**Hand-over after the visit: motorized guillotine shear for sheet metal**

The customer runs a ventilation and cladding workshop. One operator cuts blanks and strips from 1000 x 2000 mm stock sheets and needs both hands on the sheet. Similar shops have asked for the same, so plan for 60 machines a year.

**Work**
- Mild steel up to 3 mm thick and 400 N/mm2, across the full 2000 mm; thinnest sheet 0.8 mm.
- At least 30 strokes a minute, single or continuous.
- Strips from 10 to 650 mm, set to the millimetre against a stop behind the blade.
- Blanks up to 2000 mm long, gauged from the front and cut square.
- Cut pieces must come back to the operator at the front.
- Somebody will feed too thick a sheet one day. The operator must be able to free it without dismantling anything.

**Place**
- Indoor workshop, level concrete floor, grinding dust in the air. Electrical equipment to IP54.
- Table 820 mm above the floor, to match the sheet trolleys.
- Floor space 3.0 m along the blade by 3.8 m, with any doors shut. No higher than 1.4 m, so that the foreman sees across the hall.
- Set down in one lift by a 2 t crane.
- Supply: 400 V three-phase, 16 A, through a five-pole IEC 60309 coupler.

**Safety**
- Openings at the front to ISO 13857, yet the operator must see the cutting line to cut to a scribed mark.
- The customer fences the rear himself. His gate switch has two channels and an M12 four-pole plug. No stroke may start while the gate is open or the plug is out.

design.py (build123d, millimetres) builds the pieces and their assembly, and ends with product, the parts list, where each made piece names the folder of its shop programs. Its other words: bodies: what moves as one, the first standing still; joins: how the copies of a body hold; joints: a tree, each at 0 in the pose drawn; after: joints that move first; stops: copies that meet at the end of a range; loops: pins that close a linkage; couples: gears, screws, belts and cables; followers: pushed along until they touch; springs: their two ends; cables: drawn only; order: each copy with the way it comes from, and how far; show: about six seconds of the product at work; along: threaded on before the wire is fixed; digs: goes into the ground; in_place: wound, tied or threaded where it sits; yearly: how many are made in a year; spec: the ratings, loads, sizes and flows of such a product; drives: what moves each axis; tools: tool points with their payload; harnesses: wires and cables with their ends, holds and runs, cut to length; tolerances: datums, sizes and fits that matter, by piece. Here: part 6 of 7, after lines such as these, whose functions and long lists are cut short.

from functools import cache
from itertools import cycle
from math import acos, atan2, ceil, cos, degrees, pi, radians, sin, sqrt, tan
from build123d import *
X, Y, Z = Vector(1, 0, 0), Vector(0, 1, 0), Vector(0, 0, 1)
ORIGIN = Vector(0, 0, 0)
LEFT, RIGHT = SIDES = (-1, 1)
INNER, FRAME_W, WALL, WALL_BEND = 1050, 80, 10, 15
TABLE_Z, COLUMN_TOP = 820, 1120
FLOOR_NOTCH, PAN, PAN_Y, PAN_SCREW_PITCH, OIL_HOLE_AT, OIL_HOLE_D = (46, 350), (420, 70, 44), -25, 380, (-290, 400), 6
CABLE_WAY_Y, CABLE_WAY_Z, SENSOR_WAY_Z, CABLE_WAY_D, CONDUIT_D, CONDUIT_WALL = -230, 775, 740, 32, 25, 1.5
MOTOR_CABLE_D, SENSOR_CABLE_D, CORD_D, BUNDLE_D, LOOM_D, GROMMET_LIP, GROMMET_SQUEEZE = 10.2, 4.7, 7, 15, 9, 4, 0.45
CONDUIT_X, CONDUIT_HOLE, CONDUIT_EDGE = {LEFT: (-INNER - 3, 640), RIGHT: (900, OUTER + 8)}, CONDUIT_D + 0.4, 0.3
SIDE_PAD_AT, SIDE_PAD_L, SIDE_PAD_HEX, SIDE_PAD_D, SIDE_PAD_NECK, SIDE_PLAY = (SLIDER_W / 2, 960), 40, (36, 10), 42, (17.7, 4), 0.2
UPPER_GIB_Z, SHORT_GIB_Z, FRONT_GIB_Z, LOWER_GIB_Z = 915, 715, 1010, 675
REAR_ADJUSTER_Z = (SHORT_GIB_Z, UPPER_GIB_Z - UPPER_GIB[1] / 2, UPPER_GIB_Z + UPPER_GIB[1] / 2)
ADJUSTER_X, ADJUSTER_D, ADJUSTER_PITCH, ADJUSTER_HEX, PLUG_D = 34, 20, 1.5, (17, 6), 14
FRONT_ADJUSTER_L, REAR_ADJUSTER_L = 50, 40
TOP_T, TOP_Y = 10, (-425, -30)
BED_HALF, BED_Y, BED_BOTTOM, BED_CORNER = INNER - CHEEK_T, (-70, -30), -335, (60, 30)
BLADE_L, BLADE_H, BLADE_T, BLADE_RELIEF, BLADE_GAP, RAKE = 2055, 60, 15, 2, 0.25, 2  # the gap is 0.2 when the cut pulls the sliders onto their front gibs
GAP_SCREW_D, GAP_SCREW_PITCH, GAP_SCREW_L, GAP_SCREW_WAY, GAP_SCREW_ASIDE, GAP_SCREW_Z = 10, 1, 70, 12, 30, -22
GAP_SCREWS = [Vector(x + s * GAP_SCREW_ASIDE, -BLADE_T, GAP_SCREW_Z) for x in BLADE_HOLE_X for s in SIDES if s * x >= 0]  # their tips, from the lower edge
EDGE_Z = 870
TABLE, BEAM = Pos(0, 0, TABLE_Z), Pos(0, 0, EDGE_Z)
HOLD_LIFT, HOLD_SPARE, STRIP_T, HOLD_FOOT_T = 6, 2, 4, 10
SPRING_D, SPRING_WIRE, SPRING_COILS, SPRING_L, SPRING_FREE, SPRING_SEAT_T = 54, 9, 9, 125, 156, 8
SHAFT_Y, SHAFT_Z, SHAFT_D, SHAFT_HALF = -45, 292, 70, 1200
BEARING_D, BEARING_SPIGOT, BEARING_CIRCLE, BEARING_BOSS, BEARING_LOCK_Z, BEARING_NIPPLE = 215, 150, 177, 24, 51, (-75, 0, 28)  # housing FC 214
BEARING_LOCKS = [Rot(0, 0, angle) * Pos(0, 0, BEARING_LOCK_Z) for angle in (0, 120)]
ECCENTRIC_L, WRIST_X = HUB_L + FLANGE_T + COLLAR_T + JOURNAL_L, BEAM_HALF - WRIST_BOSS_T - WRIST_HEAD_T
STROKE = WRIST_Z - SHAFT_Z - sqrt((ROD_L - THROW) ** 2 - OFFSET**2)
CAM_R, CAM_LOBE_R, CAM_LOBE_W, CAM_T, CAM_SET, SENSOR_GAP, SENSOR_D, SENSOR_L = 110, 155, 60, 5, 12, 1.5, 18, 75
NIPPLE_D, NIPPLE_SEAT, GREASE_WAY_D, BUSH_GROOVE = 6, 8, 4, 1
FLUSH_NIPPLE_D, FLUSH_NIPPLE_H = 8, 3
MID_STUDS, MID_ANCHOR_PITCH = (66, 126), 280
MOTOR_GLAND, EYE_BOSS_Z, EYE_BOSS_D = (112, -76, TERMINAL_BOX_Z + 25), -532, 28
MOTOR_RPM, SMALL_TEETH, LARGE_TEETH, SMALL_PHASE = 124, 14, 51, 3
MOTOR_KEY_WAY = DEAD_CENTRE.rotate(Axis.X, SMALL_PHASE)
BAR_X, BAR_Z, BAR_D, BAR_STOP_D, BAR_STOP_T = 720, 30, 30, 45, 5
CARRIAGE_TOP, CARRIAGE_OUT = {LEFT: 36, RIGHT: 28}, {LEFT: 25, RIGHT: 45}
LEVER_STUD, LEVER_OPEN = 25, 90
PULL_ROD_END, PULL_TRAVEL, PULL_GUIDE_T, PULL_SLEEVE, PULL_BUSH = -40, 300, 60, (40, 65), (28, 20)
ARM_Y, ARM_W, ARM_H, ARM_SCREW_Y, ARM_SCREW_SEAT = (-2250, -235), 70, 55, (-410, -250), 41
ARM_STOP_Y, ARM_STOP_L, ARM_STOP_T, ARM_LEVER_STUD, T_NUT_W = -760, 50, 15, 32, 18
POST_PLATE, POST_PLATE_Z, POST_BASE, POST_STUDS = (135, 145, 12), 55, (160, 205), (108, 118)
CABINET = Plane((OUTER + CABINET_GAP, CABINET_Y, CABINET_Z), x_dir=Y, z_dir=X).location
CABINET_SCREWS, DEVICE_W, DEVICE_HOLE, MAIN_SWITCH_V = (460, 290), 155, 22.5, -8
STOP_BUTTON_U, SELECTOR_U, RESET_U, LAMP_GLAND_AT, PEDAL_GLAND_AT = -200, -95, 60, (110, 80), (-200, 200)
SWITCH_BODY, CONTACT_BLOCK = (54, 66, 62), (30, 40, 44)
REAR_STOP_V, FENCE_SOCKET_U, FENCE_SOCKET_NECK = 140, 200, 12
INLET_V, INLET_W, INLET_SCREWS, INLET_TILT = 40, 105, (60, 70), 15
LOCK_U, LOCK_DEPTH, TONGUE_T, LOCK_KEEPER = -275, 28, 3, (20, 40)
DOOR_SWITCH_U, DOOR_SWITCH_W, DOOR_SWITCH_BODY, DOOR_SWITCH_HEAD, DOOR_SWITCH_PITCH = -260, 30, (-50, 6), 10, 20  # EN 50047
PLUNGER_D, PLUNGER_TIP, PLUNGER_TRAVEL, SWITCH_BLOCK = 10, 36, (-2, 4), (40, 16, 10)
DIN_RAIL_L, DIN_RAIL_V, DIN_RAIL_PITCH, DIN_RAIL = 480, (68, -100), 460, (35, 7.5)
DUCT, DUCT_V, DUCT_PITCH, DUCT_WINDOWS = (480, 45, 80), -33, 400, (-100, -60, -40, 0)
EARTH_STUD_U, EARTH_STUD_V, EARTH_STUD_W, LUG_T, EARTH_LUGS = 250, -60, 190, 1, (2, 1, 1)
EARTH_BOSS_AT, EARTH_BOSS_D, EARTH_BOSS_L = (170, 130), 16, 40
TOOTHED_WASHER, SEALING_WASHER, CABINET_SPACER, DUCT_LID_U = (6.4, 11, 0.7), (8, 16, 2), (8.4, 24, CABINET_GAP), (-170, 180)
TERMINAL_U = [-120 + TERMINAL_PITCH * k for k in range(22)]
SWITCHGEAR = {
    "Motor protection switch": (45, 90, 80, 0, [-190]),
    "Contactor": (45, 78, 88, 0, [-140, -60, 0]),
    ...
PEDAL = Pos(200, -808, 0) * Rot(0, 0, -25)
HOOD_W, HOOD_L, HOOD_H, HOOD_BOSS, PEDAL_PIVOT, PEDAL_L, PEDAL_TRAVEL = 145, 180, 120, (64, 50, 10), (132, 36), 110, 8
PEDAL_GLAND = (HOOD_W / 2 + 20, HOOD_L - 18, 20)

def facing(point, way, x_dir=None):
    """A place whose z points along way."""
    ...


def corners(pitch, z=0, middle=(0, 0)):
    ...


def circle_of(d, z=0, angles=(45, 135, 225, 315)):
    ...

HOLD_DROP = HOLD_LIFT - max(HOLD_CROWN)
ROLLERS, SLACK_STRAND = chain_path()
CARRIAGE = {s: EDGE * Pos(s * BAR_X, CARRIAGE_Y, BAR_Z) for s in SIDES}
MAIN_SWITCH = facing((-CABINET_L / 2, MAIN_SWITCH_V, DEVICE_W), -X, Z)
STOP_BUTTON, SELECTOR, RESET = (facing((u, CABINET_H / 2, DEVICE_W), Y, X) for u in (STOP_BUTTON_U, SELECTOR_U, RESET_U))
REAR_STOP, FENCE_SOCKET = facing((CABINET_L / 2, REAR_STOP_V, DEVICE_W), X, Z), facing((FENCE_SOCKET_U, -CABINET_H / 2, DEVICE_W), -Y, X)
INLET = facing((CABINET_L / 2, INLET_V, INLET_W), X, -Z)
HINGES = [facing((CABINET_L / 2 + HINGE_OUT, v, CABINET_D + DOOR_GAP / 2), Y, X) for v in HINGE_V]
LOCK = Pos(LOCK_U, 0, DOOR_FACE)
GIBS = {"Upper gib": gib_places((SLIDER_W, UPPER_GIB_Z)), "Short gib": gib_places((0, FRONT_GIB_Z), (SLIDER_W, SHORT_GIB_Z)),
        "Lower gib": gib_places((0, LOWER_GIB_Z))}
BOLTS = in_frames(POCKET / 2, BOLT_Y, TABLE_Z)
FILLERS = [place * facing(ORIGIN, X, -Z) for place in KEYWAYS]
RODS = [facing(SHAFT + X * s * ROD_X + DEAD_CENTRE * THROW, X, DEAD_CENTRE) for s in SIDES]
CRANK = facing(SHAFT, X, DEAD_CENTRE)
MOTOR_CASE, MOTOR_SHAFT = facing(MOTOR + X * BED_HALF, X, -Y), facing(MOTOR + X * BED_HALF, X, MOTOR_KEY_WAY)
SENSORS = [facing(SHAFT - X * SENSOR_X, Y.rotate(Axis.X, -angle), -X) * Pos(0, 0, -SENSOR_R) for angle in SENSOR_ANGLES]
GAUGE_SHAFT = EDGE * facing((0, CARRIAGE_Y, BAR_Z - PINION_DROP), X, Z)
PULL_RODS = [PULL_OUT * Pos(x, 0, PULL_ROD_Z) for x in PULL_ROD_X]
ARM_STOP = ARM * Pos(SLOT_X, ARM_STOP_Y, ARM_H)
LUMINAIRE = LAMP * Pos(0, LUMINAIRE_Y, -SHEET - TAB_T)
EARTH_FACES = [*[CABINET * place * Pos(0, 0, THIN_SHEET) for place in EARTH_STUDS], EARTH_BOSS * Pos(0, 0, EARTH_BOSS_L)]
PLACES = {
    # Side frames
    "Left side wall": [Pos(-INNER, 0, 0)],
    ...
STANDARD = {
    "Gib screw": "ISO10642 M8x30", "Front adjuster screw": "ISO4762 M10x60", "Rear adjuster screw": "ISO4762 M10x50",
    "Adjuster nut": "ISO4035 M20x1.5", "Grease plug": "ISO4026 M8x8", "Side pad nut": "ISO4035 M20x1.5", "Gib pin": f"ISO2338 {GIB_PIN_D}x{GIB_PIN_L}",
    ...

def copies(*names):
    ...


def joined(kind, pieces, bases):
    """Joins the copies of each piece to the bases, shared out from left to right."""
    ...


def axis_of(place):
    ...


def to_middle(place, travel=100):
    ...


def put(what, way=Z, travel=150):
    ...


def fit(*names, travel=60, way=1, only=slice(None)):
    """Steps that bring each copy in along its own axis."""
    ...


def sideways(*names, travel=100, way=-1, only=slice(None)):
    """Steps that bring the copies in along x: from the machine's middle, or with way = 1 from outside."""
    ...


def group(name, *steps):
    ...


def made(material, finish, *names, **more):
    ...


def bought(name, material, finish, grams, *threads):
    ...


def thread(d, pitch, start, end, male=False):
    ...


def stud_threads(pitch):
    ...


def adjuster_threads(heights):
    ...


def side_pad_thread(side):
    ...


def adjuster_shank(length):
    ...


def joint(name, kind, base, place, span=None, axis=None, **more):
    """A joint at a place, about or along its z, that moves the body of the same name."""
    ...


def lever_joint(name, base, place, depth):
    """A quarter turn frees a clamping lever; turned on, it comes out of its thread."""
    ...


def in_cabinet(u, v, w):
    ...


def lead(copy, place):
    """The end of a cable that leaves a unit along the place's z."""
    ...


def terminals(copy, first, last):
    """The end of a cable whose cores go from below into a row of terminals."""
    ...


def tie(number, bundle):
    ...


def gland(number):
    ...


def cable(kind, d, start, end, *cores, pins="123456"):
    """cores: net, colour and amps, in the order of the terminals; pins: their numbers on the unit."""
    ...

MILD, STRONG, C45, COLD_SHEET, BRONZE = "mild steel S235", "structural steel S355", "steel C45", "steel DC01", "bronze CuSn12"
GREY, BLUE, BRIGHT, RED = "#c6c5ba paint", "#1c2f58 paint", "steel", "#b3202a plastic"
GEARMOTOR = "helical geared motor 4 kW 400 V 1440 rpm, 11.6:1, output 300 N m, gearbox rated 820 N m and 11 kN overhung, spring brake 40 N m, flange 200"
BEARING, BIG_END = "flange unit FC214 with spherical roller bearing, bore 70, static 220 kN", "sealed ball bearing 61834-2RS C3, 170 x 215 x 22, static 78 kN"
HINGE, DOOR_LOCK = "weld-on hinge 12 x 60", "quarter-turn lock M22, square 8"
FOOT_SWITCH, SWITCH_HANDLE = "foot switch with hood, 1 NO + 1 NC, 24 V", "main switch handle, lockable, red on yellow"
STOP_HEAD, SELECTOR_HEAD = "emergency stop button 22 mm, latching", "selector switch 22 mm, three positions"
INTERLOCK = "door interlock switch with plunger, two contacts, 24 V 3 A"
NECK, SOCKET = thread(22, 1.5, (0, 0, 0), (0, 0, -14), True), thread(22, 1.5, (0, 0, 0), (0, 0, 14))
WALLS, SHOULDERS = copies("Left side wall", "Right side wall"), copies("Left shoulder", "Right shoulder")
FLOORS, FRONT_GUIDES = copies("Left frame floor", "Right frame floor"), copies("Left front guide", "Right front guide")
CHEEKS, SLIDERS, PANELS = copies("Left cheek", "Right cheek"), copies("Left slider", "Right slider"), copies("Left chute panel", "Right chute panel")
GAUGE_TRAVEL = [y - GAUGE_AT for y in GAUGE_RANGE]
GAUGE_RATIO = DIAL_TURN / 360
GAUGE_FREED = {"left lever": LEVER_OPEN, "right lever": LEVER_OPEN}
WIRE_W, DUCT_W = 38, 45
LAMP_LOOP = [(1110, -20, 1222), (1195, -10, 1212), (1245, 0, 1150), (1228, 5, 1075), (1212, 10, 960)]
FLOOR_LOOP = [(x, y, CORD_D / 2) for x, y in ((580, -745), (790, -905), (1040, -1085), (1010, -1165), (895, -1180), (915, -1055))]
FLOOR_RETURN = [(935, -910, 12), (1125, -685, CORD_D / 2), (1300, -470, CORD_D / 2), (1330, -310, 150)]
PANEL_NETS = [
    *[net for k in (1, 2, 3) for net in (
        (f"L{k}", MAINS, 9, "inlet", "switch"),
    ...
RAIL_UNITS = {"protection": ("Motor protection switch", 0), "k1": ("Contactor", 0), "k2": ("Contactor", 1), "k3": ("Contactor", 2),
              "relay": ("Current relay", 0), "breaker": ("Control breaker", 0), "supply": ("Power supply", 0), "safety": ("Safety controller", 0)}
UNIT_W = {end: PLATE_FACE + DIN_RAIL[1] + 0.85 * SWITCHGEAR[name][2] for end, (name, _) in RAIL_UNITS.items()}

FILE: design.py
TERMINAL_ROWS = {"x1": ("Terminal-3", range(6)), "x2": ("Terminal-8", range(6, 12)), "x3": ("Terminal-13", range(12, 16)),
                 "x4": ("Earth terminal-2", range(16, 22))}
DUCT_SLOTS = {**{end: SWITCHGEAR[name][4][k] for end, (name, k) in RAIL_UNITS.items()}, **dict(zip(TERMINAL_ROWS, DUCT_WINDOWS))}
BUTTON_LOOM_V, RISER_V, DUCT_EXIT = 120, 6, 200
BREAKOUTS = sorted({*DUCT_SLOTS.values(), EARTH_BOSS_AT[0], DUCT_EXIT})


def panel_pin(net, stop):
    row = [end for end, (_, slots) in TERMINAL_ROWS.items() if stop in slots]
    return f"{row[0]}.{stop + 1}" if row else f"{stop}.{net}"


def panel_end(end, copy, place, width):
    """Screw terminals for the end's nets, in rows on a unit's face."""
    nets, abreast = list(dict.fromkeys(net for net, _, _, *stops in PANEL_NETS if end in stops)), int(width // 8)
    rows, abreast = -(-len(nets) // abreast), min(abreast, len(nets))
    pins = {net: (place * Pos(8 * (k % abreast - (abreast - 1) / 2), 8 * (k // abreast - (rows - 1) / 2))).position for k, net in enumerate(nets)}
    return {end: {"on": copy, "by": "ferrule", "at": place.position, "out": axis_of(place), "row": place.x_axis.direction, "pins": pins}}


def panel_ends():
    ends = {**panel_end("inlet", "Supply inlet-1", CABINET * INLET * Rot(180, 0, 0), 16),
            **panel_end("switch", "Main switch body-1", PLACES["Main switch body"][0] * Pos(0, 0, SWITCH_BODY[2]), 32),
            **panel_end("interlock", "Door switch-1", PLACES["Door switch plunger"][0] * facing(Z * DOOR_SWITCH_BODY[0], -Z, X), 16),
            **panel_end("fence", "Fence socket-1", PLACES["Fence socket"][0] * facing(-Z * FENCE_SOCKET_NECK, -Z, X), 16)}
    for end, copy, place in zip(("stop", "selector", "reset", "rear"), copies("Contact block"), PLACES["Contact block"]):
        ends |= panel_end(end, copy, place * Pos(0, 0, CONTACT_BLOCK[2]), 16)
    for end, (name, k) in RAIL_UNITS.items():
        width, height = SWITCHGEAR[name][:2]
        ends |= panel_end(end, f"{name}-{k + 1}", CABINET * facing((DUCT_SLOTS[end], DIN_RAIL_V[0] - height / 4, UNIT_W[end]), -Y, X), width)
    for end, (copy, slots) in TERMINAL_ROWS.items():
        pins = {str(k + 1): in_cabinet(TERMINAL_U[k], DIN_RAIL_V[1] + SWITCHGEAR["Terminal"][1] / 2, WIRE_W) for k in slots}
        ends[end] = {"on": copy, "by": "ferrule", "at": sum(pins.values(), ORIGIN) / len(pins), "out": Z, "row": Y, "pins": pins}
    for end, copy, place in zip(("case", "door", "body"), copies("Earth stud", "Earth screw"), EARTH_FACES):
        face = (place * Pos(0, 0, TOOTHED_WASHER[2])).position
        ends[end] = {"on": copy, "by": "ring M6", "at": face, "out": -Z, "row": axis_of(place), "pins": {"PE": face}}
    return ends


# Back gauge, blades and shaft are fenced off behind the machine, by a fence that stands apart from it. Its light barrier or gate
# switch plugs into the fence socket: there is no stroke while that is open or unplugged, nor after it until the reset is pressed.
product = {
    "name": "Motorized guillotine shear 2030 x 3 mm",
    "yearly": 60,
    "pieces": {
        **made(MILD, GREY, "Left shoulder", "Right shoulder", "Column front", "Guide stay", "Slot guard", "Column baffle",
               "Frame rib", "Left frame floor", "Right frame floor", "Foot", "Bearing pad", "Lifting knob", "Spring boss", "Cover tab", "Sensor bracket",
               "Left cheek", "Right cheek", "Table rib", "Apron", "Rod guide", "Rod sleeve", "Beam back", "Beam chord", "Beam top chord", "Beam shelf",
               "Gauge clamp", "Middle plate", "Middle post", "Middle sleeve", "Post", "Post head", "Post plate", "Chute bracket", "Lamp block", "Button guard",
               "Sensor conduit", "Cabinet conduit", "Tie bridge", "Switch block", "Earth boss"),
        **made(STRONG, GREY, "Bed", "Beam plate", "Left slider", "Right slider", "Wrist boss", "Connecting rod"),
        **made(COLD_SHEET, GREY, "Left tray", "Right tray", "Column cover", "Rear inner cover", "Left inner cover", "Right inner cover",
               "Chain pan", "Gear cover", "Lamp housing", "Left lamp cap", "Right lamp cap", "Lamp lid", "Cabinet", "Cabinet door", "Lock keeper"),
        **made(MILD, BLUE, "Hold-down plate", "Hold-down foot", "Hold-down nose", "Nose cap", "Hold-down block", "Hold-down catch", "Catch guard",
               "Sight guard", "Stop rail", "Pull-out bar", "Pull-out cap", "Pull-out nut", "Chute hook", "Chute foot"),
        **made("cast iron", BLUE, "Left carriage", "Right carriage"),
        **made(MILD, BRIGHT, "Table top", "Left side stop", "Right side stop", "Arm guide", "Arm ledge", "Arm stop"),
        **made(COLD_SHEET, BLUE, "Chute tray"),
        **made(STRONG, BLUE, "Chute ridge"),
        **made(MILD, "zinc steel", "Spring seat", "Keyway filler", "Rod keeper", "Big end retainer", "Stop cam", "End washer", "Bar end stop",
               "Shoe hub", "Shoe plate"),
        **made(C45, BRIGHT, "Guide bolt", "Eccentric", "Small sprocket", "Large sprocket", "Gauge bar", "Gauge pinion", "Gauge shaft", "Stop rod",
               "Stop face", "Pull-out rod"),
        **made(MILD, GREY, "Left side wall", threads=side_pad_thread(LEFT)),
        **made(MILD, GREY, "Right side wall", threads=side_pad_thread(RIGHT)),
        **made(BRONZE, "bronze", "Side pad", threads=[thread(ADJUSTER_D, ADJUSTER_PITCH, Z * (SIDE_PAD_HEX[1] + SIDE_PAD_NECK[1]), Z * SIDE_PAD_L, True)]),
        **made(STRONG, GREY, "Blade seat", threads=[thread(GAP_SCREW_D, GAP_SCREW_PITCH, tip, (tip.X, BED_Y[1], tip.Z)) for tip in GAP_SCREWS]),
        **made(MILD, GREY, "Left front guide", "Right front guide", threads=adjuster_threads([FRONT_GIB_Z])),
        **made(MILD, GREY, "Rear guide", threads=adjuster_threads(REAR_ADJUSTER_Z)),
        **made(C45, "zinc steel", "Front adjuster", threads=adjuster_shank(FRONT_ADJUSTER_L)),
        **made(C45, "zinc steel", "Rear adjuster", threads=adjuster_shank(REAR_ADJUSTER_L)),
        **made(MILD, GREY, "Middle base", threads=stud_threads(MID_STUDS)),
        **made(MILD, GREY, "Post base", threads=stud_threads(POST_STUDS)),
        **made("galvanised steel DX51D", "zinc steel", "Mounting plate"),
        **made(C45, GREY, "Eccentric shaft"),
        **made("alloy steel 42CrMo4", BRIGHT, "Wrist pin"),
        **made("tool steel D2", BRIGHT, "Blade"),
        **made("spring steel", "blackened steel", "Hold-down spring", "Brake spring"),
        **made(BRONZE, "bronze", "Upper gib", "Short gib", "Lower gib", "Guide bush", "Small end bush", "Middle bush"),
        **made("aluminium 6061-T6", "aluminium", "Dial wheel"),
        **made("aluminium 5052-H32", "aluminium", "Index plate", "Name plate"),
        **made("stainless steel 304", "stainless steel", "Arm scale", "Left chute panel", "Right chute panel"),
        **made("rubber NBR", "black rubber", "Hold-down strip"),
        **made("felt", "grey felt", "Slider wiper"),
        **made("PA6 cast", "white plastic", "Chain shoe", "Brake pad"),
        **{name: {"bought": standard} for name, standard in STANDARD.items()},
        **{name: {"bought": STANDARD[name], "finish": "blackened steel"} for name in ("Blade nut", "Upper blade screw", "Bracket screw", "Lamp screw")},
        **{name: {"bought": STANDARD[name], "finish": "zinc steel"} for name in ("Lower blade screw", "Front adjuster screw", "Pull-out screw", "Index screw")},
        "Gearmotor case": bought(GEARMOTOR, "cast iron", GREY, 68600),
        "Gearmotor shaft": bought(GEARMOTOR, C45, BRIGHT, 1400),
        "Motor key": bought("parallel key DIN 6885 A 12x8x70", C45, BRIGHT, 50),
        "Shaft key": bought("parallel key DIN 6885 B 20x12x63", C45, BRIGHT, 119),
        "Chain": bought(f"roller chain ISO 606 16B-1, {len(ROLLERS)} links", C45, "blackened steel", 4550),
        "Big end inner ring": bought(BIG_END, "bearing steel 100Cr6", BRIGHT, 620),
        "Big end outer ring": bought(BIG_END, "bearing steel 100Cr6", BRIGHT, 1250),
        "Rod bush": bought("plain bush ISO 3547, 25 x 28 x 20, bronze lined with PTFE", BRONZE, "bronze", 20),
        "Bearing housing": bought(BEARING, "cast iron", GREY, 5200, thread(NIPPLE_D, 1, BEARING_NIPPLE, X * NIPPLE_SEAT + BEARING_NIPPLE)),
        "Bearing insert": bought(BEARING, "bearing steel 100Cr6", GREY, 1700,
                                 *[thread(10, 1.5, *[(lock * Pos(X * r)).position for r in (44, SHAFT_D / 2)]) for lock in BEARING_LOCKS]),
        **dict.fromkeys(("Top sensor", "Overrun sensor"),
                        bought("inductive sensor M18 24 V PNP, 5 mm range", "brass C360", "chrome", 70, thread(SENSOR_D, 1, (0, 0, 0), (0, 0, -SENSOR_L), True))),
        "Sensor nut": bought("sensor nut M18x1", "brass C360", "chrome", 8, thread(SENSOR_D, 1, (0, 0, 0), (0, 0, 4))),
        "Anchor washer": bought("extra large washer ISO 7094, 13.5 x 44 x 4", MILD, "zinc steel", 43),
        **dict.fromkeys(("Grease nipple", "Slider nipple"),
                        bought("grease nipple DIN 71412 A M6", MILD, "zinc steel", 3, thread(NIPPLE_D, 1, (0, 0, 0), (0, 0, -5.5), True))),
        "Hole plug": bought("blanking plug 14", "LDPE", "grey plastic", 1),
        "Gauge lever": bought("clamping lever M10x25 with brass tip", "zinc", "black paint", 130, thread(10, 1.5, (0, 0, 0), (0, 0, -LEVER_STUD), True)),
        "Arm stop lever": bought("clamping lever M10x32", "zinc", "black paint", 135, thread(10, 1.5, (0, 0, 0), (0, 0, -ARM_LEVER_STUD), True)),
        "T-nut": bought("T-nut DIN 508 M10, slot 12", C45, "blackened steel", 20, thread(10, 1.5, (0, 0, 7), (0, 0, -7))),
        "Luminaire": bought("closed LED batten IP54, 230 V 50 W, steel body with PC cover", COLD_SHEET, "white paint", 1800),
        "Door seal": bought("seal frame 630 x 400 x 6, EPDM sponge, self-adhesive", "foam", "black rubber", 25),
        "Cabinet gasket": bought("sealing strip 15 x 3, EPDM sponge, self-adhesive, joined to a frame 590 x 370", "foam", "black rubber", 20),
        "Cabinet spacer": bought("large washer ISO 7093, 8.4 x 24 x 2, plain", MILD, GREY, 6),
        "Conduit grommet": bought("cable seal grommet for the end of conduit 25, hole 32", "rubber EPDM", "black rubber", 13),
        "Sealing washer": bought("sealing washer 8 x 16, steel with bonded EPDM", MILD, "zinc steel", 2),
        **dict.fromkeys(("Cam lock washer", "Sprocket lock washer", "Gearmotor lock washer"), bought("ribbed lock washer S10", "spring steel", "zinc steel", 0.8)),
        **dict.fromkeys(("Blade lock washer", "Shoe lock washer"), bought("ribbed lock washer S12", "spring steel", "blackened steel", 1)),
        "Guide bolt washer": bought("ribbed lock washer S20", "spring steel", "zinc steel", 4),
        **dict.fromkeys(("Wrist pin nipple", "Side pad nipple"),
                        bought("flush grease nipple DIN 3405 A M8", MILD, "zinc steel", 3, thread(FLUSH_NIPPLE_D, 1.25, (0, 0, 0), (0, 0, -6), True))),
        "Gap screw": bought("hexagon screw ISO 8676 M10x1x70, 10.9", "alloy steel 42CrMo4", "blackened steel", 50,
                            thread(GAP_SCREW_D, GAP_SCREW_PITCH, (0, 0, 0), (0, 0, -GAP_SCREW_L), True)),
        "Gauge lock washer": bought("ribbed lock washer S8", "spring steel", "zinc steel", 0.5),
        "Toothed washer": bought("toothed lock washer DIN 6798 A 6.4", "spring steel", "zinc steel", 0.4),
        "Hinge pin half": bought(HINGE, MILD, GREY, 35),
        "Hinge socket half": bought(HINGE, MILD, GREY, 25),
        "Lock housing": bought(DOOR_LOCK, "zinc", "chrome", 50, thread(22, 1.5, (0, 0, 0), (0, 0, -LOCK_DEPTH), True)),
        "Lock spindle": bought(DOOR_LOCK, "zinc", "chrome", 20, thread(6, 1, (0, 0, -LOCK_DEPTH - TONGUE_T), (0, 0, 12 - LOCK_DEPTH - TONGUE_T))),
        "Lock nut": bought("lock nut M22x1.5", MILD, "zinc steel", 10, thread(22, 1.5, (0, 0, 0), (0, 0, 5))),
        "Lock tongue": bought("cam tongue 32 for square 8", MILD, "zinc steel", 15),
        "Door switch": bought(INTERLOCK, "PA6-GF30 V0", RED, 55),
        "Door switch plunger": bought(INTERLOCK, "PA6-GF30 V0", "black plastic", 4),
        "Main switch plate": bought(SWITCH_HANDLE, "PA6-GF30 V0", "yellow plastic", 45, NECK),
        "Main switch knob": bought(SWITCH_HANDLE, "PA6-GF30 V0", RED, 45),
        "Main switch body": bought("main switch, isolator 4-pole 400 V 25 A", "PA6-GF30 V0", "black plastic", 150, SOCKET),
        "Stop button collar": bought(STOP_HEAD, "PA6-GF30 V0", "yellow plastic", 15, NECK),
        "Emergency stop button": bought(STOP_HEAD, "PA6-GF30 V0", RED, 25),
        "Selector collar": bought(SELECTOR_HEAD, "zinc", "chrome", 20, NECK),
        "Selector knob": bought(SELECTOR_HEAD, "PA6-GF30 V0", "black plastic", 8),
        "Reset button": bought("push button 22 mm, flush", "PA6-GF30 V0", "blue plastic", 15, NECK),
        "Contact block": bought("switch contact block with holder, two contacts, 24 V 3 A", "PA6-GF30 V0", "dark grey plastic", 30, SOCKET),
        "Supply inlet": bought("wall inlet IEC 60309 400 V 16 A, five poles, IP67", "PA6 V0", "white plastic", 260,
                               *[thread(4, 0.7, a, b) for a, b in zip(corners(INLET_SCREWS), corners(INLET_SCREWS, 12))]),
        "Supply coupler": bought("coupler IEC 60309 400 V 16 A, five poles, IP67", "PA6 V0", RED, 210),
        "Fence socket": bought("panel socket M12, four poles, 24 V 4 A", "brass C360", "chrome", 25,
                               thread(16, 1.5, (0, 0, 0), (0, 0, -FENCE_SOCKET_NECK), True)),
        "DIN rail": bought("top-hat rail EN 60715 35 x 7.5", "galvanised steel DX51D", "zinc steel", 170),
        "Wiring duct": bought("slotted wiring duct 45 x 80", "PVC", "grey plastic", 140),
        "Duct lid": bought("clip-on lid for wiring duct 45", "PVC", "grey plastic", 35),
        "Motor protection switch": bought("motor circuit breaker 400 V 6.3 to 10 A", "PA6-GF30 V0", "grey plastic", 300),
        "Contactor": bought("contactor 5.5 kW 400 V, coil 24 V 4 W", "PA6-GF30 V0", "grey plastic", 320),
        "Current relay": bought("current monitoring relay 400 V, 2 to 20 A, with start-up delay, supply 24 V 1 W", "PC V0", "grey plastic", 80),
        "Control breaker": bought("circuit breaker 230 V 4 A", "PA6-GF30 V0", "white plastic", 120),
        "Power supply": bought("power supply 230 V to 24 V 60 W", "PC V0", "dark grey plastic", 330),
        "Safety controller": bought("configurable safety controller 24 V 5 W, 20 inputs, 4 test pulses, 4 safe outputs 2 A", "PC V0", "yellow plastic", 235),
        "Terminal": bought("terminal block 4 mm2", "PA6 V0", "grey plastic", 9),
        "Earth terminal": bought("earth terminal block 4 mm2", "PA6 V0", "green plastic", 14),
        "End clamp": bought("end bracket for top-hat rail 35", "PA6 V0", "grey plastic", 5),
        "Foot switch hood": bought(FOOT_SWITCH, "aluminium A380", "#8e1b26 paint", 1400),
        "Foot switch pedal": bought(FOOT_SWITCH, "PA6-GF30", "black plastic", 150),
    },
    "bodies": {
        "frame": ["Bed-1"],
        "crank": copies("Eccentric shaft", "Eccentric", "Shaft key", "Eccentric set screw", "Bearing insert", "Bearing set screw", "Stop cam",
                        "Cam lock washer", "Cam screw", "Large sprocket", "Sprocket lock washer", "Sprocket bolt", "Sprocket dowel",
                        "Keyway filler", "Filler screw", "Big end inner ring", "Rod keeper", "Keeper screw"),
        "motor": copies("Gearmotor shaft", "Motor key", "Small sprocket", "Sprocket set screw"),
        "left rod": ["Connecting rod-1", "Big end outer ring-1", "Small end bush-1", *copies("Big end retainer")[:2], *copies("Big end screw")[:8]],
        "right rod": ["Connecting rod-2", "Big end outer ring-2", "Small end bush-2", *copies("Big end retainer")[2:], *copies("Big end screw")[8:]],
        "beam": ["Blade-2", *SLIDERS,
                 *copies("Beam plate", "Beam back", "Beam top chord", "Beam shelf", "Slider nipple", "Grease plug", "Gauge clamp", "Name plate",
                         "Lift pin", "Upper blade screw", "Short blade screw", "Blade lock washer", "Blade nut", "Beam chord", "Wrist boss",
                         "Wrist pin", "Wrist pin screw", "Wrist pin nipple", "Gauge bar", "Bar end stop", "Bar end screw", "Bar clamp screw")],
        "hold-down": copies("Hold-down plate", "Hold-down foot", "Hold-down strip", "Hold-down nose", "Nose cap", "Hold-down block", "Hold-down catch",
                            "Catch guard", "Guide bolt", "Guide bolt washer", "Guide bolt nut", "Spring seat", "Spring nut", "Sight guard", "Sight guard screw"),
        "gauge": copies("Left carriage", "Right carriage", "Index plate", "Index screw", "Stop rod", "Stop rail", "Rail bolt", "Stop face",
                        "Stop face screw", "End washer", "Gauge lock washer", "End screw"),
        "dial": copies("Gauge shaft", "Gauge pinion", "Pinion pin", "Dial wheel", "Dial set screw"),
        "left lever": ["Gauge lever-1"],
        "right lever": ["Gauge lever-2"],
        "pull-out": copies("Pull-out bar", "Pull-out cap", "Pull-out nut", "Pull-out rod", "Pull-out screw"),
        "arm stop": copies("Arm stop", "T-nut"),
        "arm lever": ["Arm stop lever-1"],
        "door": [*copies("Cabinet door", "Hinge socket half", "Lock housing", "Lock nut"), "Earth stud-2", "Toothed washer-2",
                 "Earth washer-2", "Earth nut-2"],
        "lock": copies("Lock spindle", "Lock tongue", "Tongue screw"),
        "door switch": ["Door switch plunger-1"],
        "main switch": ["Main switch knob-1"],
        "stop button": ["Emergency stop button-1"],
        "rear stop button": ["Emergency stop button-2"],
        "selector": ["Selector knob-1"],
        "coupler": ["Supply coupler-1"],
        "pedal": ["Foot switch pedal-1"],
    },
    # Welds are MAG fillets; small parts on thin sheet are tacked.
    "joins": [
        *joined("weld", [SHOULDERS, FLOORS, "Column front", FRONT_GUIDES, "Rear guide", "Frame rib", "Foot", "Bearing pad", "Lifting knob", copies("Cover tab")[:-4]], WALLS),
        *joined("weld", [copies("Cover tab")[-4:-2]], FLOORS[1:]),
        *joined("weld", ["Guide stay", "Column baffle"], WALLS),
        *joined("weld", ["Slot guard"], FRONT_GUIDES),
        *joined("weld", ["Guide stay"], copies("Rear guide")),
        *joined("weld", ["Spring boss"], SHOULDERS),
        *joined("weld", ["Sensor bracket", copies("Tie bridge")[:2]], WALLS[:1]),
        *joined("weld", [copies("Sensor conduit", "Cabinet conduit")], CHEEKS),
        ["Tie bridge-3", "Table top-1", "weld"], ["Earth boss-1", "Right side wall-1", "weld"],
        *joined("weld", [FRONT_GUIDES, "Frame rib"], CHEEKS),
        *joined("weld", [CHEEKS, "Blade seat", "Table rib", "Table top"], ["Bed-1"]),
        *joined("weld", [CHEEKS, "Table rib", "Table top", "Rod guide", "Rod sleeve"], ["Apron-1"]),
        *joined("weld", [SLIDERS, "Beam back", "Beam chord", "Beam top chord", "Gauge clamp"], ["Beam plate-1"]),
        *joined("weld", [SLIDERS, "Beam chord", "Beam top chord", "Beam shelf"], ["Beam back-1"]),
        *joined("weld", [SLIDERS], ["Beam chord-1"]),
        *joined("weld", ["Wrist boss"], SLIDERS),
        *joined("weld", ["Hold-down foot", "Hold-down nose", "Hold-down block", "Hold-down catch", "Catch guard"], ["Hold-down plate-1"]),
        *joined("weld", ["Nose cap"], ["Hold-down nose-1"]),
        *joined("weld", ["Middle plate", "Middle sleeve"], ["Middle post-1"]),
        *joined("weld", ["Post plate", "Post head"], ["Post-1"]),
        *joined("weld", ["Pull-out cap", "Pull-out nut"], ["Pull-out bar-1"]),
        *joined("weld", ["Chute ridge", "Chute hook", "Chute foot"], ["Chute tray-1"]),
        *joined("weld", ["Chute hook"], ["Chute ridge-1"]),
        *joined("weld", ["Left lamp cap", "Right lamp cap", copies("Cover tab")[-2:]], ["Lamp housing-1"]),
        *joined("weld", ["Lamp block"], copies("Left lamp cap", "Right lamp cap")),
        *joined("weld", ["Button guard", "Lock keeper", "Hinge pin half", "Cabinet spacer", "Switch block", copies("Tie bridge")[3:]], ["Cabinet-1"]),
        *joined("weld", ["Hinge socket half"], ["Cabinet door-1"]),
        *joined("press", ["Guide bush"], copies("Spring boss")),
        *joined("press", ["Big end outer ring", "Small end bush"], copies("Connecting rod")),
        *joined("press", ["Big end inner ring"], copies("Eccentric")),
        *joined("press", ["Wrist pin"], SLIDERS),
        *joined("press", ["Wrist pin"], copies("Wrist boss")),
        *joined("press", ["Middle bush"], ["Middle sleeve-1"]),
        *joined("press", ["Lift pin"], ["Beam plate-1"]),
        *joined("press", ["Rod bush"], copies("Rod guide", "Rod sleeve")),
        *joined("press", ["Slot stop pin", "Arm dowel"], ["Arm guide-1"]),
        *joined("press", ["Arm dowel"], ["Table top-1"]),
        *joined("press", [copies("Gib pin")[::2]], FRONT_GUIDES),
        *joined("press", [copies("Gib pin")[1::2]], copies("Rear guide")),
        *joined("press", ["Pinion pin"], copies("Gauge pinion")),
        *joined("press", ["Pinion pin"], ["Gauge shaft-1"]),
        *joined("snap", ["Hole plug"], WALLS),
        *joined("press", ["Sprocket dowel"], ["Large sprocket-1"]),
        *joined("press", ["Sprocket dowel"], ["Eccentric-2"]),
        # These nuts, standoffs and studs clinch themselves: the sheet flows into an undercut in their shanks, which are drawn plain
        *joined("press", ["Seam nut"], copies("Rear inner cover")),
        *joined("press", ["Lamp lid nut"], ["Lamp housing-1"]),
        *joined("press", ["Rail nut"], ["Mounting plate-1"]),
        *joined("press", ["Standoff"], ["Cabinet-1"]),
        *joined("press", ["Earth stud"], copies("Cabinet", "Cabinet door")),
        *joined("snap", [name for name, unit in SWITCHGEAR.items() if unit[3] == 0], ["DIN rail-1"]),
        *joined("snap", [name for name, unit in SWITCHGEAR.items() if unit[3] == 1], ["DIN rail-2"]),
        *joined("glue", [PANELS], ["Chute tray-1"]),
        *joined("glue", ["Slider wiper"], copies("Slot guard")),
        *joined("glue", ["Door seal", "Cabinet gasket"], ["Cabinet-1"]),
        *joined("glue", ["Hold-down strip"], ["Hold-down foot-1"]),
        ["Name plate-1", "Beam plate-1", "glue"], ["Arm scale-1", "Arm guide-1", "glue"],
        *joined("clamp", ["Gauge clamp"], copies("Gauge bar")),
        ["Duct lid-1", "Wiring duct-1", "snap"], ["Conduit grommet-1", "Cabinet conduit-1", "press"],
    ],
    "joints": [
        joint("crank", "hinge", "frame", CRANK, axis=-X),
        joint("motor", "hinge", "frame", MOTOR_SHAFT, axis=-X),
        joint("left rod", "hinge", "crank", RODS[0]),
        joint("right rod", "hinge", "crank", RODS[1]),
        joint("beam", "slide", "frame", BEAM, [-STROKE, 0]),
        joint("hold-down", "slide", "frame", BOLTS[1], [-HOLD_DROP, HOLD_SPARE]),
        joint("gauge", "slide", "beam", CARRIAGE[RIGHT], GAUGE_TRAVEL, Y, after=GAUGE_FREED, holds_by=["Gauge lever-2", "Gauge bar-2"]),
        joint("dial", "hinge", "gauge", GAUGE_SHAFT, [y / GAUGE_RATIO for y in GAUGE_TRAVEL], after=GAUGE_FREED),
        lever_joint("left lever", "gauge", PLACES["Gauge lever"][0], CARRIAGE_TOP[LEFT] - BAR_D / 2),
        lever_joint("right lever", "gauge", PLACES["Gauge lever"][1], CARRIAGE_TOP[RIGHT] - BAR_D / 2),
        joint("pull-out", "slide", "frame", PULL_RODS[0], [0, PULL_TRAVEL], -Y, holds_by=["Brake pad-1", "Pull-out rod-1"]),
        joint("arm stop", "slide", "frame", ARM_STOP, [ARM_STOP_Y - ARM_Y[1] + ARM_STOP_L / 2, ARM_STOP_Y - ARM_Y[0] - ARM_STOP_L / 2], -Y,
              after={"arm lever": LEVER_OPEN}, holds_by=["Arm stop-1", "Arm guide-1"], comes_out=True),
        lever_joint("arm lever", "arm stop", PLACES["Arm stop lever"][0], ARM_LEVER_STUD - ARM_STOP_T),
        # The door stands wide open at 180, but nothing stops it there
        joint("door", "hinge", "frame", CABINET * HINGES[0], [0, 180], after={"lock": 90}, lifts_off=True),
        joint("lock", "hinge", "door", CABINET * LOCK, [0, 90]),
        joint("door switch", "slide", "frame", PLACES["Door switch plunger"][0], PLUNGER_TRAVEL),
        joint("main switch", "hinge", "frame", CABINET * MAIN_SWITCH, [-90, 0]),
        joint("stop button", "slide", "frame", CABINET * STOP_BUTTON, [-4, 0]),
        joint("rear stop button", "slide", "frame", CABINET * REAR_STOP, [-4, 0]),
        joint("selector", "hinge", "frame", CABINET * SELECTOR, [-60, 60]),  # continuous, single stroke, back
        joint("coupler", "slide", "frame", PLACES["Supply coupler"][0], [0, 60], loose=True),
        joint("pedal", "hinge", "frame", PLACES["Foot switch pedal"][0], [0, PEDAL_TRAVEL], PEDAL.x_axis.direction),
    ],
    "stops": [
        {"joint": "hold-down", "at": -HOLD_DROP, "between": ["Hold-down strip-3", "Table top-1"]},
        {"joint": "hold-down", "at": HOLD_SPARE, "between": ["Spring seat-1", "Spring boss-1"]},
        {"joint": "gauge", "at": GAUGE_TRAVEL[0], "between": ["Right carriage-1", "Gauge clamp-2"]},
        {"joint": "gauge", "at": GAUGE_TRAVEL[1], "between": ["Right carriage-1", "Bar end stop-1"]},
        {"joint": "pull-out", "at": 0, "between": ["Pull-out rod-1", "Bed-1"]},
        {"joint": "pull-out", "at": PULL_TRAVEL, "between": ["Pull-out rod-1", "Rod stop screw-1"]},
    ],
    "loops": [{"between": [rod, "beam"], "at": place.position, "axis": X} for rod, place in zip(("left rod", "right rod"), PLACES["Small end bush"])],
    "couples": [
        {"follows": "motor", "drive": "crank", "ratio": LARGE_TEETH / SMALL_TEETH, "between": ["Small sprocket-1", "Large sprocket-1"], "belt": "Chain-1"},
        {"follows": "gauge", "drive": "dial", "ratio": GAUGE_RATIO, "between": ["Gauge bar-2", "Gauge pinion-2"]},
    ],
    "followers": [{"joint": "hold-down", "between": ["Hold-down catch-1", "Lift pin-1"], "toward": -1},
                  {"joint": "door switch", "between": ["Door switch plunger-1", "Cabinet door-1"], "toward": 1}],
    "springs": [{"copy": copy, "from": ["frame", place.position + Z * SPRING_L], "to": ["hold-down", place.position]}
                for copy, place in zip(copies("Hold-down spring"), PLACES["Hold-down spring"])],
    # 4 kW at 34 strokes a minute, less the losses of gears and chain; the motor pulls out at 2.5 times that.
    "drives": [{"joint": "crank", "by": ["Gearmotor case-1", "Gearmotor shaft-1"], "rated": 1060, "peak": 2650,
                "speed": 6 * MOTOR_RPM * SMALL_TEETH / LARGE_TEETH, "brake": True}],
    "tools": [{"on": "Table top-1", "at": (0, sum(TOP_Y) / 2, TABLE_Z), "payload_kg": 100},
              {"on": "Blade-2", "at": (0, BLADE_GAP, EDGE_Z), "payload_kg": 0}],
    # Supply: 400 V 3N~ 16 A, from the inlet through the main switch. Motor, 8.3 A, and its brake: motor protection switch, line contactor,
    # current relay, forward or reverse contactor, motor cable. 230 V 4 A from the control breaker: lamp (lamp cable) and power supply. 24 V 2.5 A
    # from that: the current relay, and the safety controller, which reads it, the emergency stops, door switch, rear fence, reset, selector,
    # foot switch and both sensors, and feeds the contactors' coils.
    # Frame, cabinet, door, motor and lamp each have an earth wire.
    "harnesses": [
        {"name": "Panel", "after": "Inlet screw-1", "ends": panel_ends(),
         "holds": {**{f"d{u}": {"at": in_cabinet(u, DUCT_V, DUCT_W), "along": Y} for u in BREAKOUTS}, "t10": tie(10, LOOM_D),
                   **{name: {"at": in_cabinet(u + 25, BUTTON_LOOM_V, DEVICE_W), "along": Y} for name, u in (("b0", STOP_BUTTON_U), ("b1", SELECTOR_U), ("b2", RESET_U))},
                   **{name: {"at": in_cabinet(DUCT_EXIT, v, DEVICE_W), "along": Z} for name, v in (("y0", DUCT_V), ("y1", REAR_STOP_V))}},
         "runs": [*[{"via": [f"d{a}", b - a, f"d{b}"], "in": "Wiring duct-1", "dressed": True} for a, b in zip(BREAKOUTS, BREAKOUTS[1:])],
                  *[{"via": via, "dressed": True} for via in (
                      *[[f"d{DUCT_SLOTS[end]}", length, *[in_cabinet(DUCT_SLOTS[end], RISER_V, w) for w in (DUCT_W, UNIT_W[end])], end]
                        for end, length in zip(RAIL_UNITS, (112, 122, 121, 121, 105, 105, 130, 140))],
                      *[[f"d{DUCT_SLOTS[end]}", 38, end] for end in TERMINAL_ROWS],
                      [f"d{BREAKOUTS[0]}", 158, in_cabinet(-215, DUCT_V, DUCT_W + 20), in_cabinet(-215, MAIN_SWITCH_V, DEVICE_W), "switch"],
                      [f"d{DUCT_EXIT}", 197, in_cabinet(260, DUCT_V, DUCT_W), in_cabinet(260, INLET_V, INLET_W), "inlet"],
                      [f"d{DUCT_EXIT}", 244, in_cabinet(225, DUCT_V, 100), in_cabinet(300, -120, EARTH_STUD_W), "case"],
                      [f"d{EARTH_BOSS_AT[0]}", 153, in_cabinet(EARTH_BOSS_AT[0], 0, DUCT_W), "body"],
                      [f"d{DUCT_EXIT}", 111, "y0", 173, "y1", 82, in_cabinet(DUCT_EXIT, 185, DEVICE_W), "t10", 103, "b2", 155, "b1", 105, "b0"],
                      ["y0", 150, "fence"], ["y1", 65, "rear"],
                      ["b0", 150, *[in_cabinet(DOOR_SWITCH_U, v, DEVICE_W) for v in (BUTTON_LOOM_V, 170)], "interlock"],
                      ["b0", 40, "stop"], ["b1", 40, "selector"], ["b2", 40, "reset"])],
                  ["case", 230, in_cabinet(270, -150, 230), "door"]],
         "wires": [[net, panel_pin(net, a), panel_pin(net, b), wire, amps] for net, wire, amps, *stops in PANEL_NETS for a, b in zip(stops, stops[1:])]},

        {"name": "Motor and sensor", "after": "Mounting plate screw-1",
         "ends": {"motor": lead("Gearmotor case-1", MOTOR_CASE * facing(MOTOR_GLAND, -Y)), "power": terminals("Terminal-3", 0, 5),
                  **{end: {"on": copy, "by": "M12 4", "at": (place * Pos(0, 0, -SENSOR_L)).position, "out": -axis_of(place), "row": X,
                           "keyed": "by the length of its lead, and a marker sleeve"}
                     for end, copy, place in zip(("sensor", "overrun"), copies("Top sensor", "Overrun sensor"), SENSORS)},
                  "signal": terminals("Terminal-7", 6, 8), "check": terminals("Terminal-10", 9, 11)},
         "holds": {**{f"t{k}": tie(k, LOOM_D) for k in (1, 2)}, **{f"t{k}": tie(k, BUNDLE_D) for k in (3, 4, 5, 6)},
                   "seal": {"by": "Conduit grommet-1", "at": (CONDUIT_X[RIGHT][1] + GROMMET_LIP / 2, CABLE_WAY_Y, CABLE_WAY_Z), "along": X}},
         "runs": [["overrun", 172, "t1"],
                  ["sensor", 275, "t1", 132, "t2", 2100, *[(x, CABLE_WAY_Y, SENSOR_WAY_Z) for x in (-INNER - 20, -INNER, 0, CONDUIT_X[LEFT][1])], "t3"],
                  ["motor", 325, "t3", 360, (CONDUIT_X[RIGHT][0], CABLE_WAY_Y, CABLE_WAY_Z), "seal", 260, in_cabinet(-200, 150, 60), "t6", 90, "t5", 90, "t4"],
                  ["t4", 275, in_cabinet(-200, -185, WIRE_W), "power"],
                  ["t4", 330, in_cabinet(-200, -185, 65), in_cabinet(-100, -175, 65), "signal"],
                  ["t4", 355, in_cabinet(-200, -185, 75), in_cabinet(-80, -180, 75), "check"]],
         "cables": [cable("6x1.5 cable", MOTOR_CABLE_D, "motor", "power", ("U", "brown", 8.3), ("V", "black", 8.3), ("W", "grey", 8.3),
                          ("BRAKE1", "red", 0.3), ("BRAKE2", "white", 0.3), ("PE", "green-yellow")),
                    *[cable("3x0.34 screened cable 600 V", SENSOR_CABLE_D, *ends, ("+24V", "brown", 0.1), ("0V", "blue", 0.1), (net, "black", 0.1), pins="134")
                      for net, *ends in (("TOP", "sensor", "signal"), ("OVERRUN", "overrun", "check"))]]},
        {"name": "Lamp", "after": "Gland nut-3",
         "ends": {"lamp": lead("Luminaire-1", LUMINAIRE * facing((765, 0, -20), X)), "light": terminals("Terminal-17", 16, 18)},
         "holds": {"g1": gland(1), "g2": gland(2), **{f"t{k}": tie(k, CORD_D) for k in (7, 8, 9)}},
         "runs": [["lamp", 285, "g1", 522, *LAMP_LOOP, "g2", 275, in_cabinet(200, 160, 60), "t9", 90, "t8", 90, "t7",
                   392, in_cabinet(150, -180, WIRE_W), "light"]],
         "cables": [cable("3x1 cable", CORD_D, "lamp", "light", ("LAMP", "brown", 0.3), ("N", "blue", 0.3), ("PE", "green-yellow"))]},
        {"name": "Foot switch", "after": "Foot switch hood-1",
         "ends": {"pedal": lead("Foot switch hood-1", PEDAL * facing(PEDAL_GLAND, X)), "start": terminals("Terminal-13", 12, 15)},
         "holds": {"g3": gland(3)},
         "runs": [["pedal", 2330, *FLOOR_LOOP, *FLOOR_RETURN, "g3", 325, in_cabinet(-150, -140, 150), in_cabinet(-50, -175, 70), "start"]],
         "cables": [cable("4x0.75 cable", CORD_D, "pedal", "start", ("PULSE1", "brown", 0.05), ("START", "black", 0.05), ("PULSE2", "grey", 0.05), ("REST", "white", 0.05))]},
    ],
    # It stands steady on its own feet, on the same floor as post, chute and foot switch, and so is not listed as mounted. Six anchors,
    # set 110 deep, keep the feet from walking and hold the middle support down
    "digs": copies("Anchor stud"),
    # The dowel holes are reamed through sprocket and eccentric screwed together, and through arm and table once the arm is set square;
    # each piece's steps list its own half
    "tolerances": {"together": [["Large sprocket", "Eccentric"], ["Arm guide", "Table top"]]},
    "order": [
        # Table beam and side frames are welded apart, then to each other. Frame and blade beam are stress-relieved, machined and painted
        # before anything is fitted to them; those steps stand with each of their plates
        put("Bed"), put("Blade seat", Y), *sideways("Left cheek", "Right cheek", way=1), put("Table rib", -Y, 400),
        put("Apron", -Y), put("Rod guide", -Z), put("Rod sleeve", -Y), put("Table top"), put("Tie bridge-3", -Z),
        put("Sensor conduit", -X, 1750), put("Cabinet conduit", X, 200),
        *[step for k, (s, side) in enumerate(zip(SIDES, ("Left", "Right"))) for step in (
            group(f"{side} frame", put(f"{side} side wall"), *sideways(f"{side} front guide"),
                  *sideways("Rear guide", "Column front", "Column baffle", "Slot guard", only=slice(k, k + 1)), put(f"{side} shoulder"),
                  *sideways("Spring boss", only=slice(k, k + 1)), *sideways(f"{side} frame floor"),
                  *sideways("Frame rib", "Guide stay", only=slice(2 * k, 2 * k + 2)),
                  *sideways("Cover tab", only=(slice(7), slice(7, -2))[k]), *sideways("Sensor bracket", "Tie bridge", only=slice(2 * k, 2)),
                  *fit("Bearing pad", "Lifting knob", only=slice(k, k + 1)), put(copies("Foot")[2 * k:2 * k + 2], -Z)),
            put(f"@{side} frame", X * s))],
        *fit("Earth boss", "Guide bush", travel=100), {"put": copies("Rod bush")[:2], "path": [Y * 40, Z * -200, Y * -300]}, *fit("Rod bush", only=slice(2, None)),
        put("Blade-1", Y, 60), *fit("Lower blade screw"), *fit("Gap screw nut", "Gap screw", travel=80),
        # Each guide bolt hangs on a pin through its cross hole, while a long socket in the empty frame winds its nut up to the shoulder
        put("Guide bolt", Z, 420),
        *[step for k, s in enumerate(SIDES) for step in (
            group(f"spring {k + 1}", put(f"Spring seat-{k + 1}"), put(f"Hold-down spring-{k + 1}")),
            *[{"put": [what], "path": [(0, 0, -310), (-200 * s, 0, 0)]} for what in (f"@spring {k + 1}", f"Spring nut-{k + 1}")])],
        # Eccentric shaft
        group("middle support", put("Middle plate"), put("Middle post"), put("Middle sleeve"), put("Middle bush", X)),
        group("middle leg", put("Middle base"), put("Middle stud"), put(copies("Lower levelling nut")[:4]), put("@middle support"),
              put(copies("Upper levelling nut")[:4])),
        put("@middle leg", Y, 600),
        *[step for k, (s, *wheel) in enumerate(((LEFT, "Stop cam", "Cam lock washer", "Cam screw"),
                                                (RIGHT, "Large sprocket", "Sprocket lock washer", "Sprocket bolt", "Sprocket dowel")))
          for step in (
            group(f"eccentric {k + 1}", *sideways("Connecting rod", "Small end bush", only=slice(k, k + 1)),
                  put(copies("Big end outer ring", "Big end inner ring")[k::2], X * s), *fit("Big end retainer", only=slice(2 * k, 2 * k + 2)),
                  *fit("Big end screw", only=slice(8 * k, 8 * k + 8)), *sideways("Eccentric", only=slice(k, k + 1)),
                  *sideways(*wheel), *fit("Rod keeper", only=slice(k, k + 1)), *fit("Keeper screw", only=slice(3 * k, 3 * k + 3))),
            {"put": [f"@eccentric {k + 1}"], "path": [(0, 28, -45), (-200 * s, 0, 0), (0, 600, 0)]})],
        put("Eccentric shaft", -X, 2 * SHAFT_HALF + 50),
        *[{"put": [copy], "path": [to_middle(place, ECCENTRIC_L), axis_of(place) * 40, to_middle(place)]} for copy, place in zip(copies("Shaft key"), FILLERS)],
        *[{"put": [copy], "path": [axis_of(place) * 20, to_middle(place)]} for copy, place in zip(copies("Eccentric set screw"), PLACES["Eccentric set screw"])],
        *fit("Keyway filler", "Filler screw", travel=25),
        *[put([housing, insert], X * s) for s, housing, insert in zip(SIDES, copies("Bearing housing"), copies("Bearing insert"))],
        *fit("Bearing washer", "Bearing bolt", "Bearing set screw"),
        put(copies("Sensor nut")[:2], X),
        *[{"put": [copy], "path": [axis_of(place) * -90, X * 200]}
          for copy, place in zip(copies("Top sensor", "Overrun sensor") + copies("Sensor nut")[2:], 2 * SENSORS)],
        # Blade beam
        *[{"put": [copy], "path": [axis_of(place) * 30, to_middle(place)]} for copy, place in zip(copies("Gib pin"), PLACES["Gib pin"])],
        *[step for k, s in enumerate(SIDES) for step in (
            group(f"side pad {k + 1}", put(f"Side pad-{k + 1}"), put(f"Side pad nut-{k + 1}", X * s)), put(f"@side pad {k + 1}", X * -s))],
        *fit("Side pad nipple"), *sideways("Upper gib"),
        *[{"put": [copy], "path": [Y * -10, to_middle(place)]} for copy, place in list(zip(copies("Short gib"), GIBS["Short gib"]))[1::2]],
        *[{"put": [copy], "path": [Y * 30, to_middle(place)]} for copy, place in zip(copies("Lower gib"), GIBS["Lower gib"])],
        *fit("Gib screw", travel=35), put("Slider wiper", Y, 12),
        *[{"put": [copy], "path": [Y * travel, to_middle(place)]}
          for name, travel in (("Rear adjuster", 30), ("Adjuster nut", 20), ("Rear adjuster screw", 52))
          for copy, place in zip(copies(name), PLACES[name]) if place.position.Y > 0],
        group("beam", put("Beam back"), put("Beam top chord", -Z), put("Beam plate", -Y), put("Beam chord", -Z),
              *sideways("Left slider", "Right slider", way=1), *fit("Wrist boss"),
              put("Beam shelf", Y), put("Gauge clamp", Y), *fit("Lift pin", "Name plate", "Slider nipple", "Grease plug"), put("Blade-2", -Y),
              *fit("Upper blade screw", "Short blade screw", "Blade lock washer", "Blade nut")),
        put("@beam", Z, 600), *sideways("Wrist pin", "Wrist pin screw", "Wrist pin nipple"), *fit("Grease nipple"),
        # Hold-down
        group("hold-down", put("Hold-down plate"), put("Hold-down foot", -Z), put("Hold-down nose", -Y), put("Nose cap", -Y),
              put("Hold-down block", -Y), put("Catch guard", Y), put("Hold-down catch"), put("Hold-down strip", -Z)),
        put("@hold-down", Z, 420), *fit("Guide bolt washer", "Guide bolt nut", "Sight guard", "Sight guard screw"),
        put(copies("Short gib")[::2], Z, 250), *fit("Front adjuster", "Adjuster nut", "Front adjuster screw", only=slice(2)), *fit("Hole plug"),
        # Pull-out support and drive
        group("pull-out", put("Pull-out bar"), *sideways("Pull-out cap", way=1), put("Pull-out nut", -Z), put("Pull-out rod", -Z), *fit("Pull-out screw")),
        put("@pull-out", -Y, 480), *fit("Rod stop screw", travel=30), *fit("Brake pad", "Brake spring", "Brake screw"),
        group("shoe", put("Shoe hub"), put("Chain shoe", -X)),
        {"put": ["@shoe"], "path": [(0, -150, 0), (0, 0, -220), (-200, 0, 0)]}, *fit("Shoe plate", "Shoe lock washer", "Shoe bolt"),
        group("gearmotor", put(copies("Gearmotor case", "Gearmotor shaft")), put("Motor key", MOTOR_KEY_WAY, 30),
              *fit("Small sprocket", "Sprocket set screw", travel=80)),
        put("@gearmotor", -X),
        *[{"put": [copy], "path": [X * -35, (0, -u, -v)]} for name in ("Gearmotor lock washer", "Gearmotor bolt")
          for copy, (u, v, _) in zip(copies(name), circle_of(80))],
        {"put": ["Chain-1"], "in_place": "wound"},  # it is laid round both sprockets, and closed on the large one
        {"put": ["Chain pan-1"], "path": [(0, 0, -PAN[2]), (-200, 0, 0), (0, 600, 0)]},
        # Lamp and cabinet
        put("Left tray"), put("Right tray"), *fit("Tray screw"),
        group("lamp", put("Lamp housing"), put(copies("Cover tab")[-2:], -Z), *sideways("Left lamp cap", "Right lamp cap", "Lamp block", way=1),
              *fit("Lamp lid nut", travel=20), *fit("Gland", "Gland nut", only=slice(1)),
              put("Luminaire", -Z), put("Lamp lid", Y), *fit("Luminaire screw", "Lamp lid screw")),
        put("@lamp"), *[{"put": [copy], "path": [axis_of(place) * 40, Z * 120]} for copy, place in zip(copies("Lamp screw"), PLACES["Lamp screw"])],
        group("panel", put("Mounting plate"), *fit("Rail nut", "DIN rail", "Wiring duct", "Rail screw", travel=80), *[put(copy, X) for copy in copies(*SWITCHGEAR)]),
        group("door", put("Cabinet door"), put("Hinge socket half", Y), put(copies("Lock housing", "Lock spindle"), X),
              put("Lock nut", -X), put("Lock tongue", -X), put("Tongue screw", -X), put("Earth stud-2", X),
              put("Toothed washer-2", -X), put("Earth washer-2", -X), put("Earth nut-2", -X)),
        group("cabinet", put("Cabinet"), put("Button guard"), put(copies("Tie bridge")[3:], X, 300), put("Lock keeper", X), put("Hinge pin half", Y),
              *fit("Cabinet spacer"), put("Switch block", X),
              put("Standoff", -X), put("Earth stud-1", Y), put("Toothed washer-1", -Y), put("Earth washer-1", -Y), put("Earth nut-1", -Y),
              put("Door seal", X), put("Cabinet gasket", -X)),
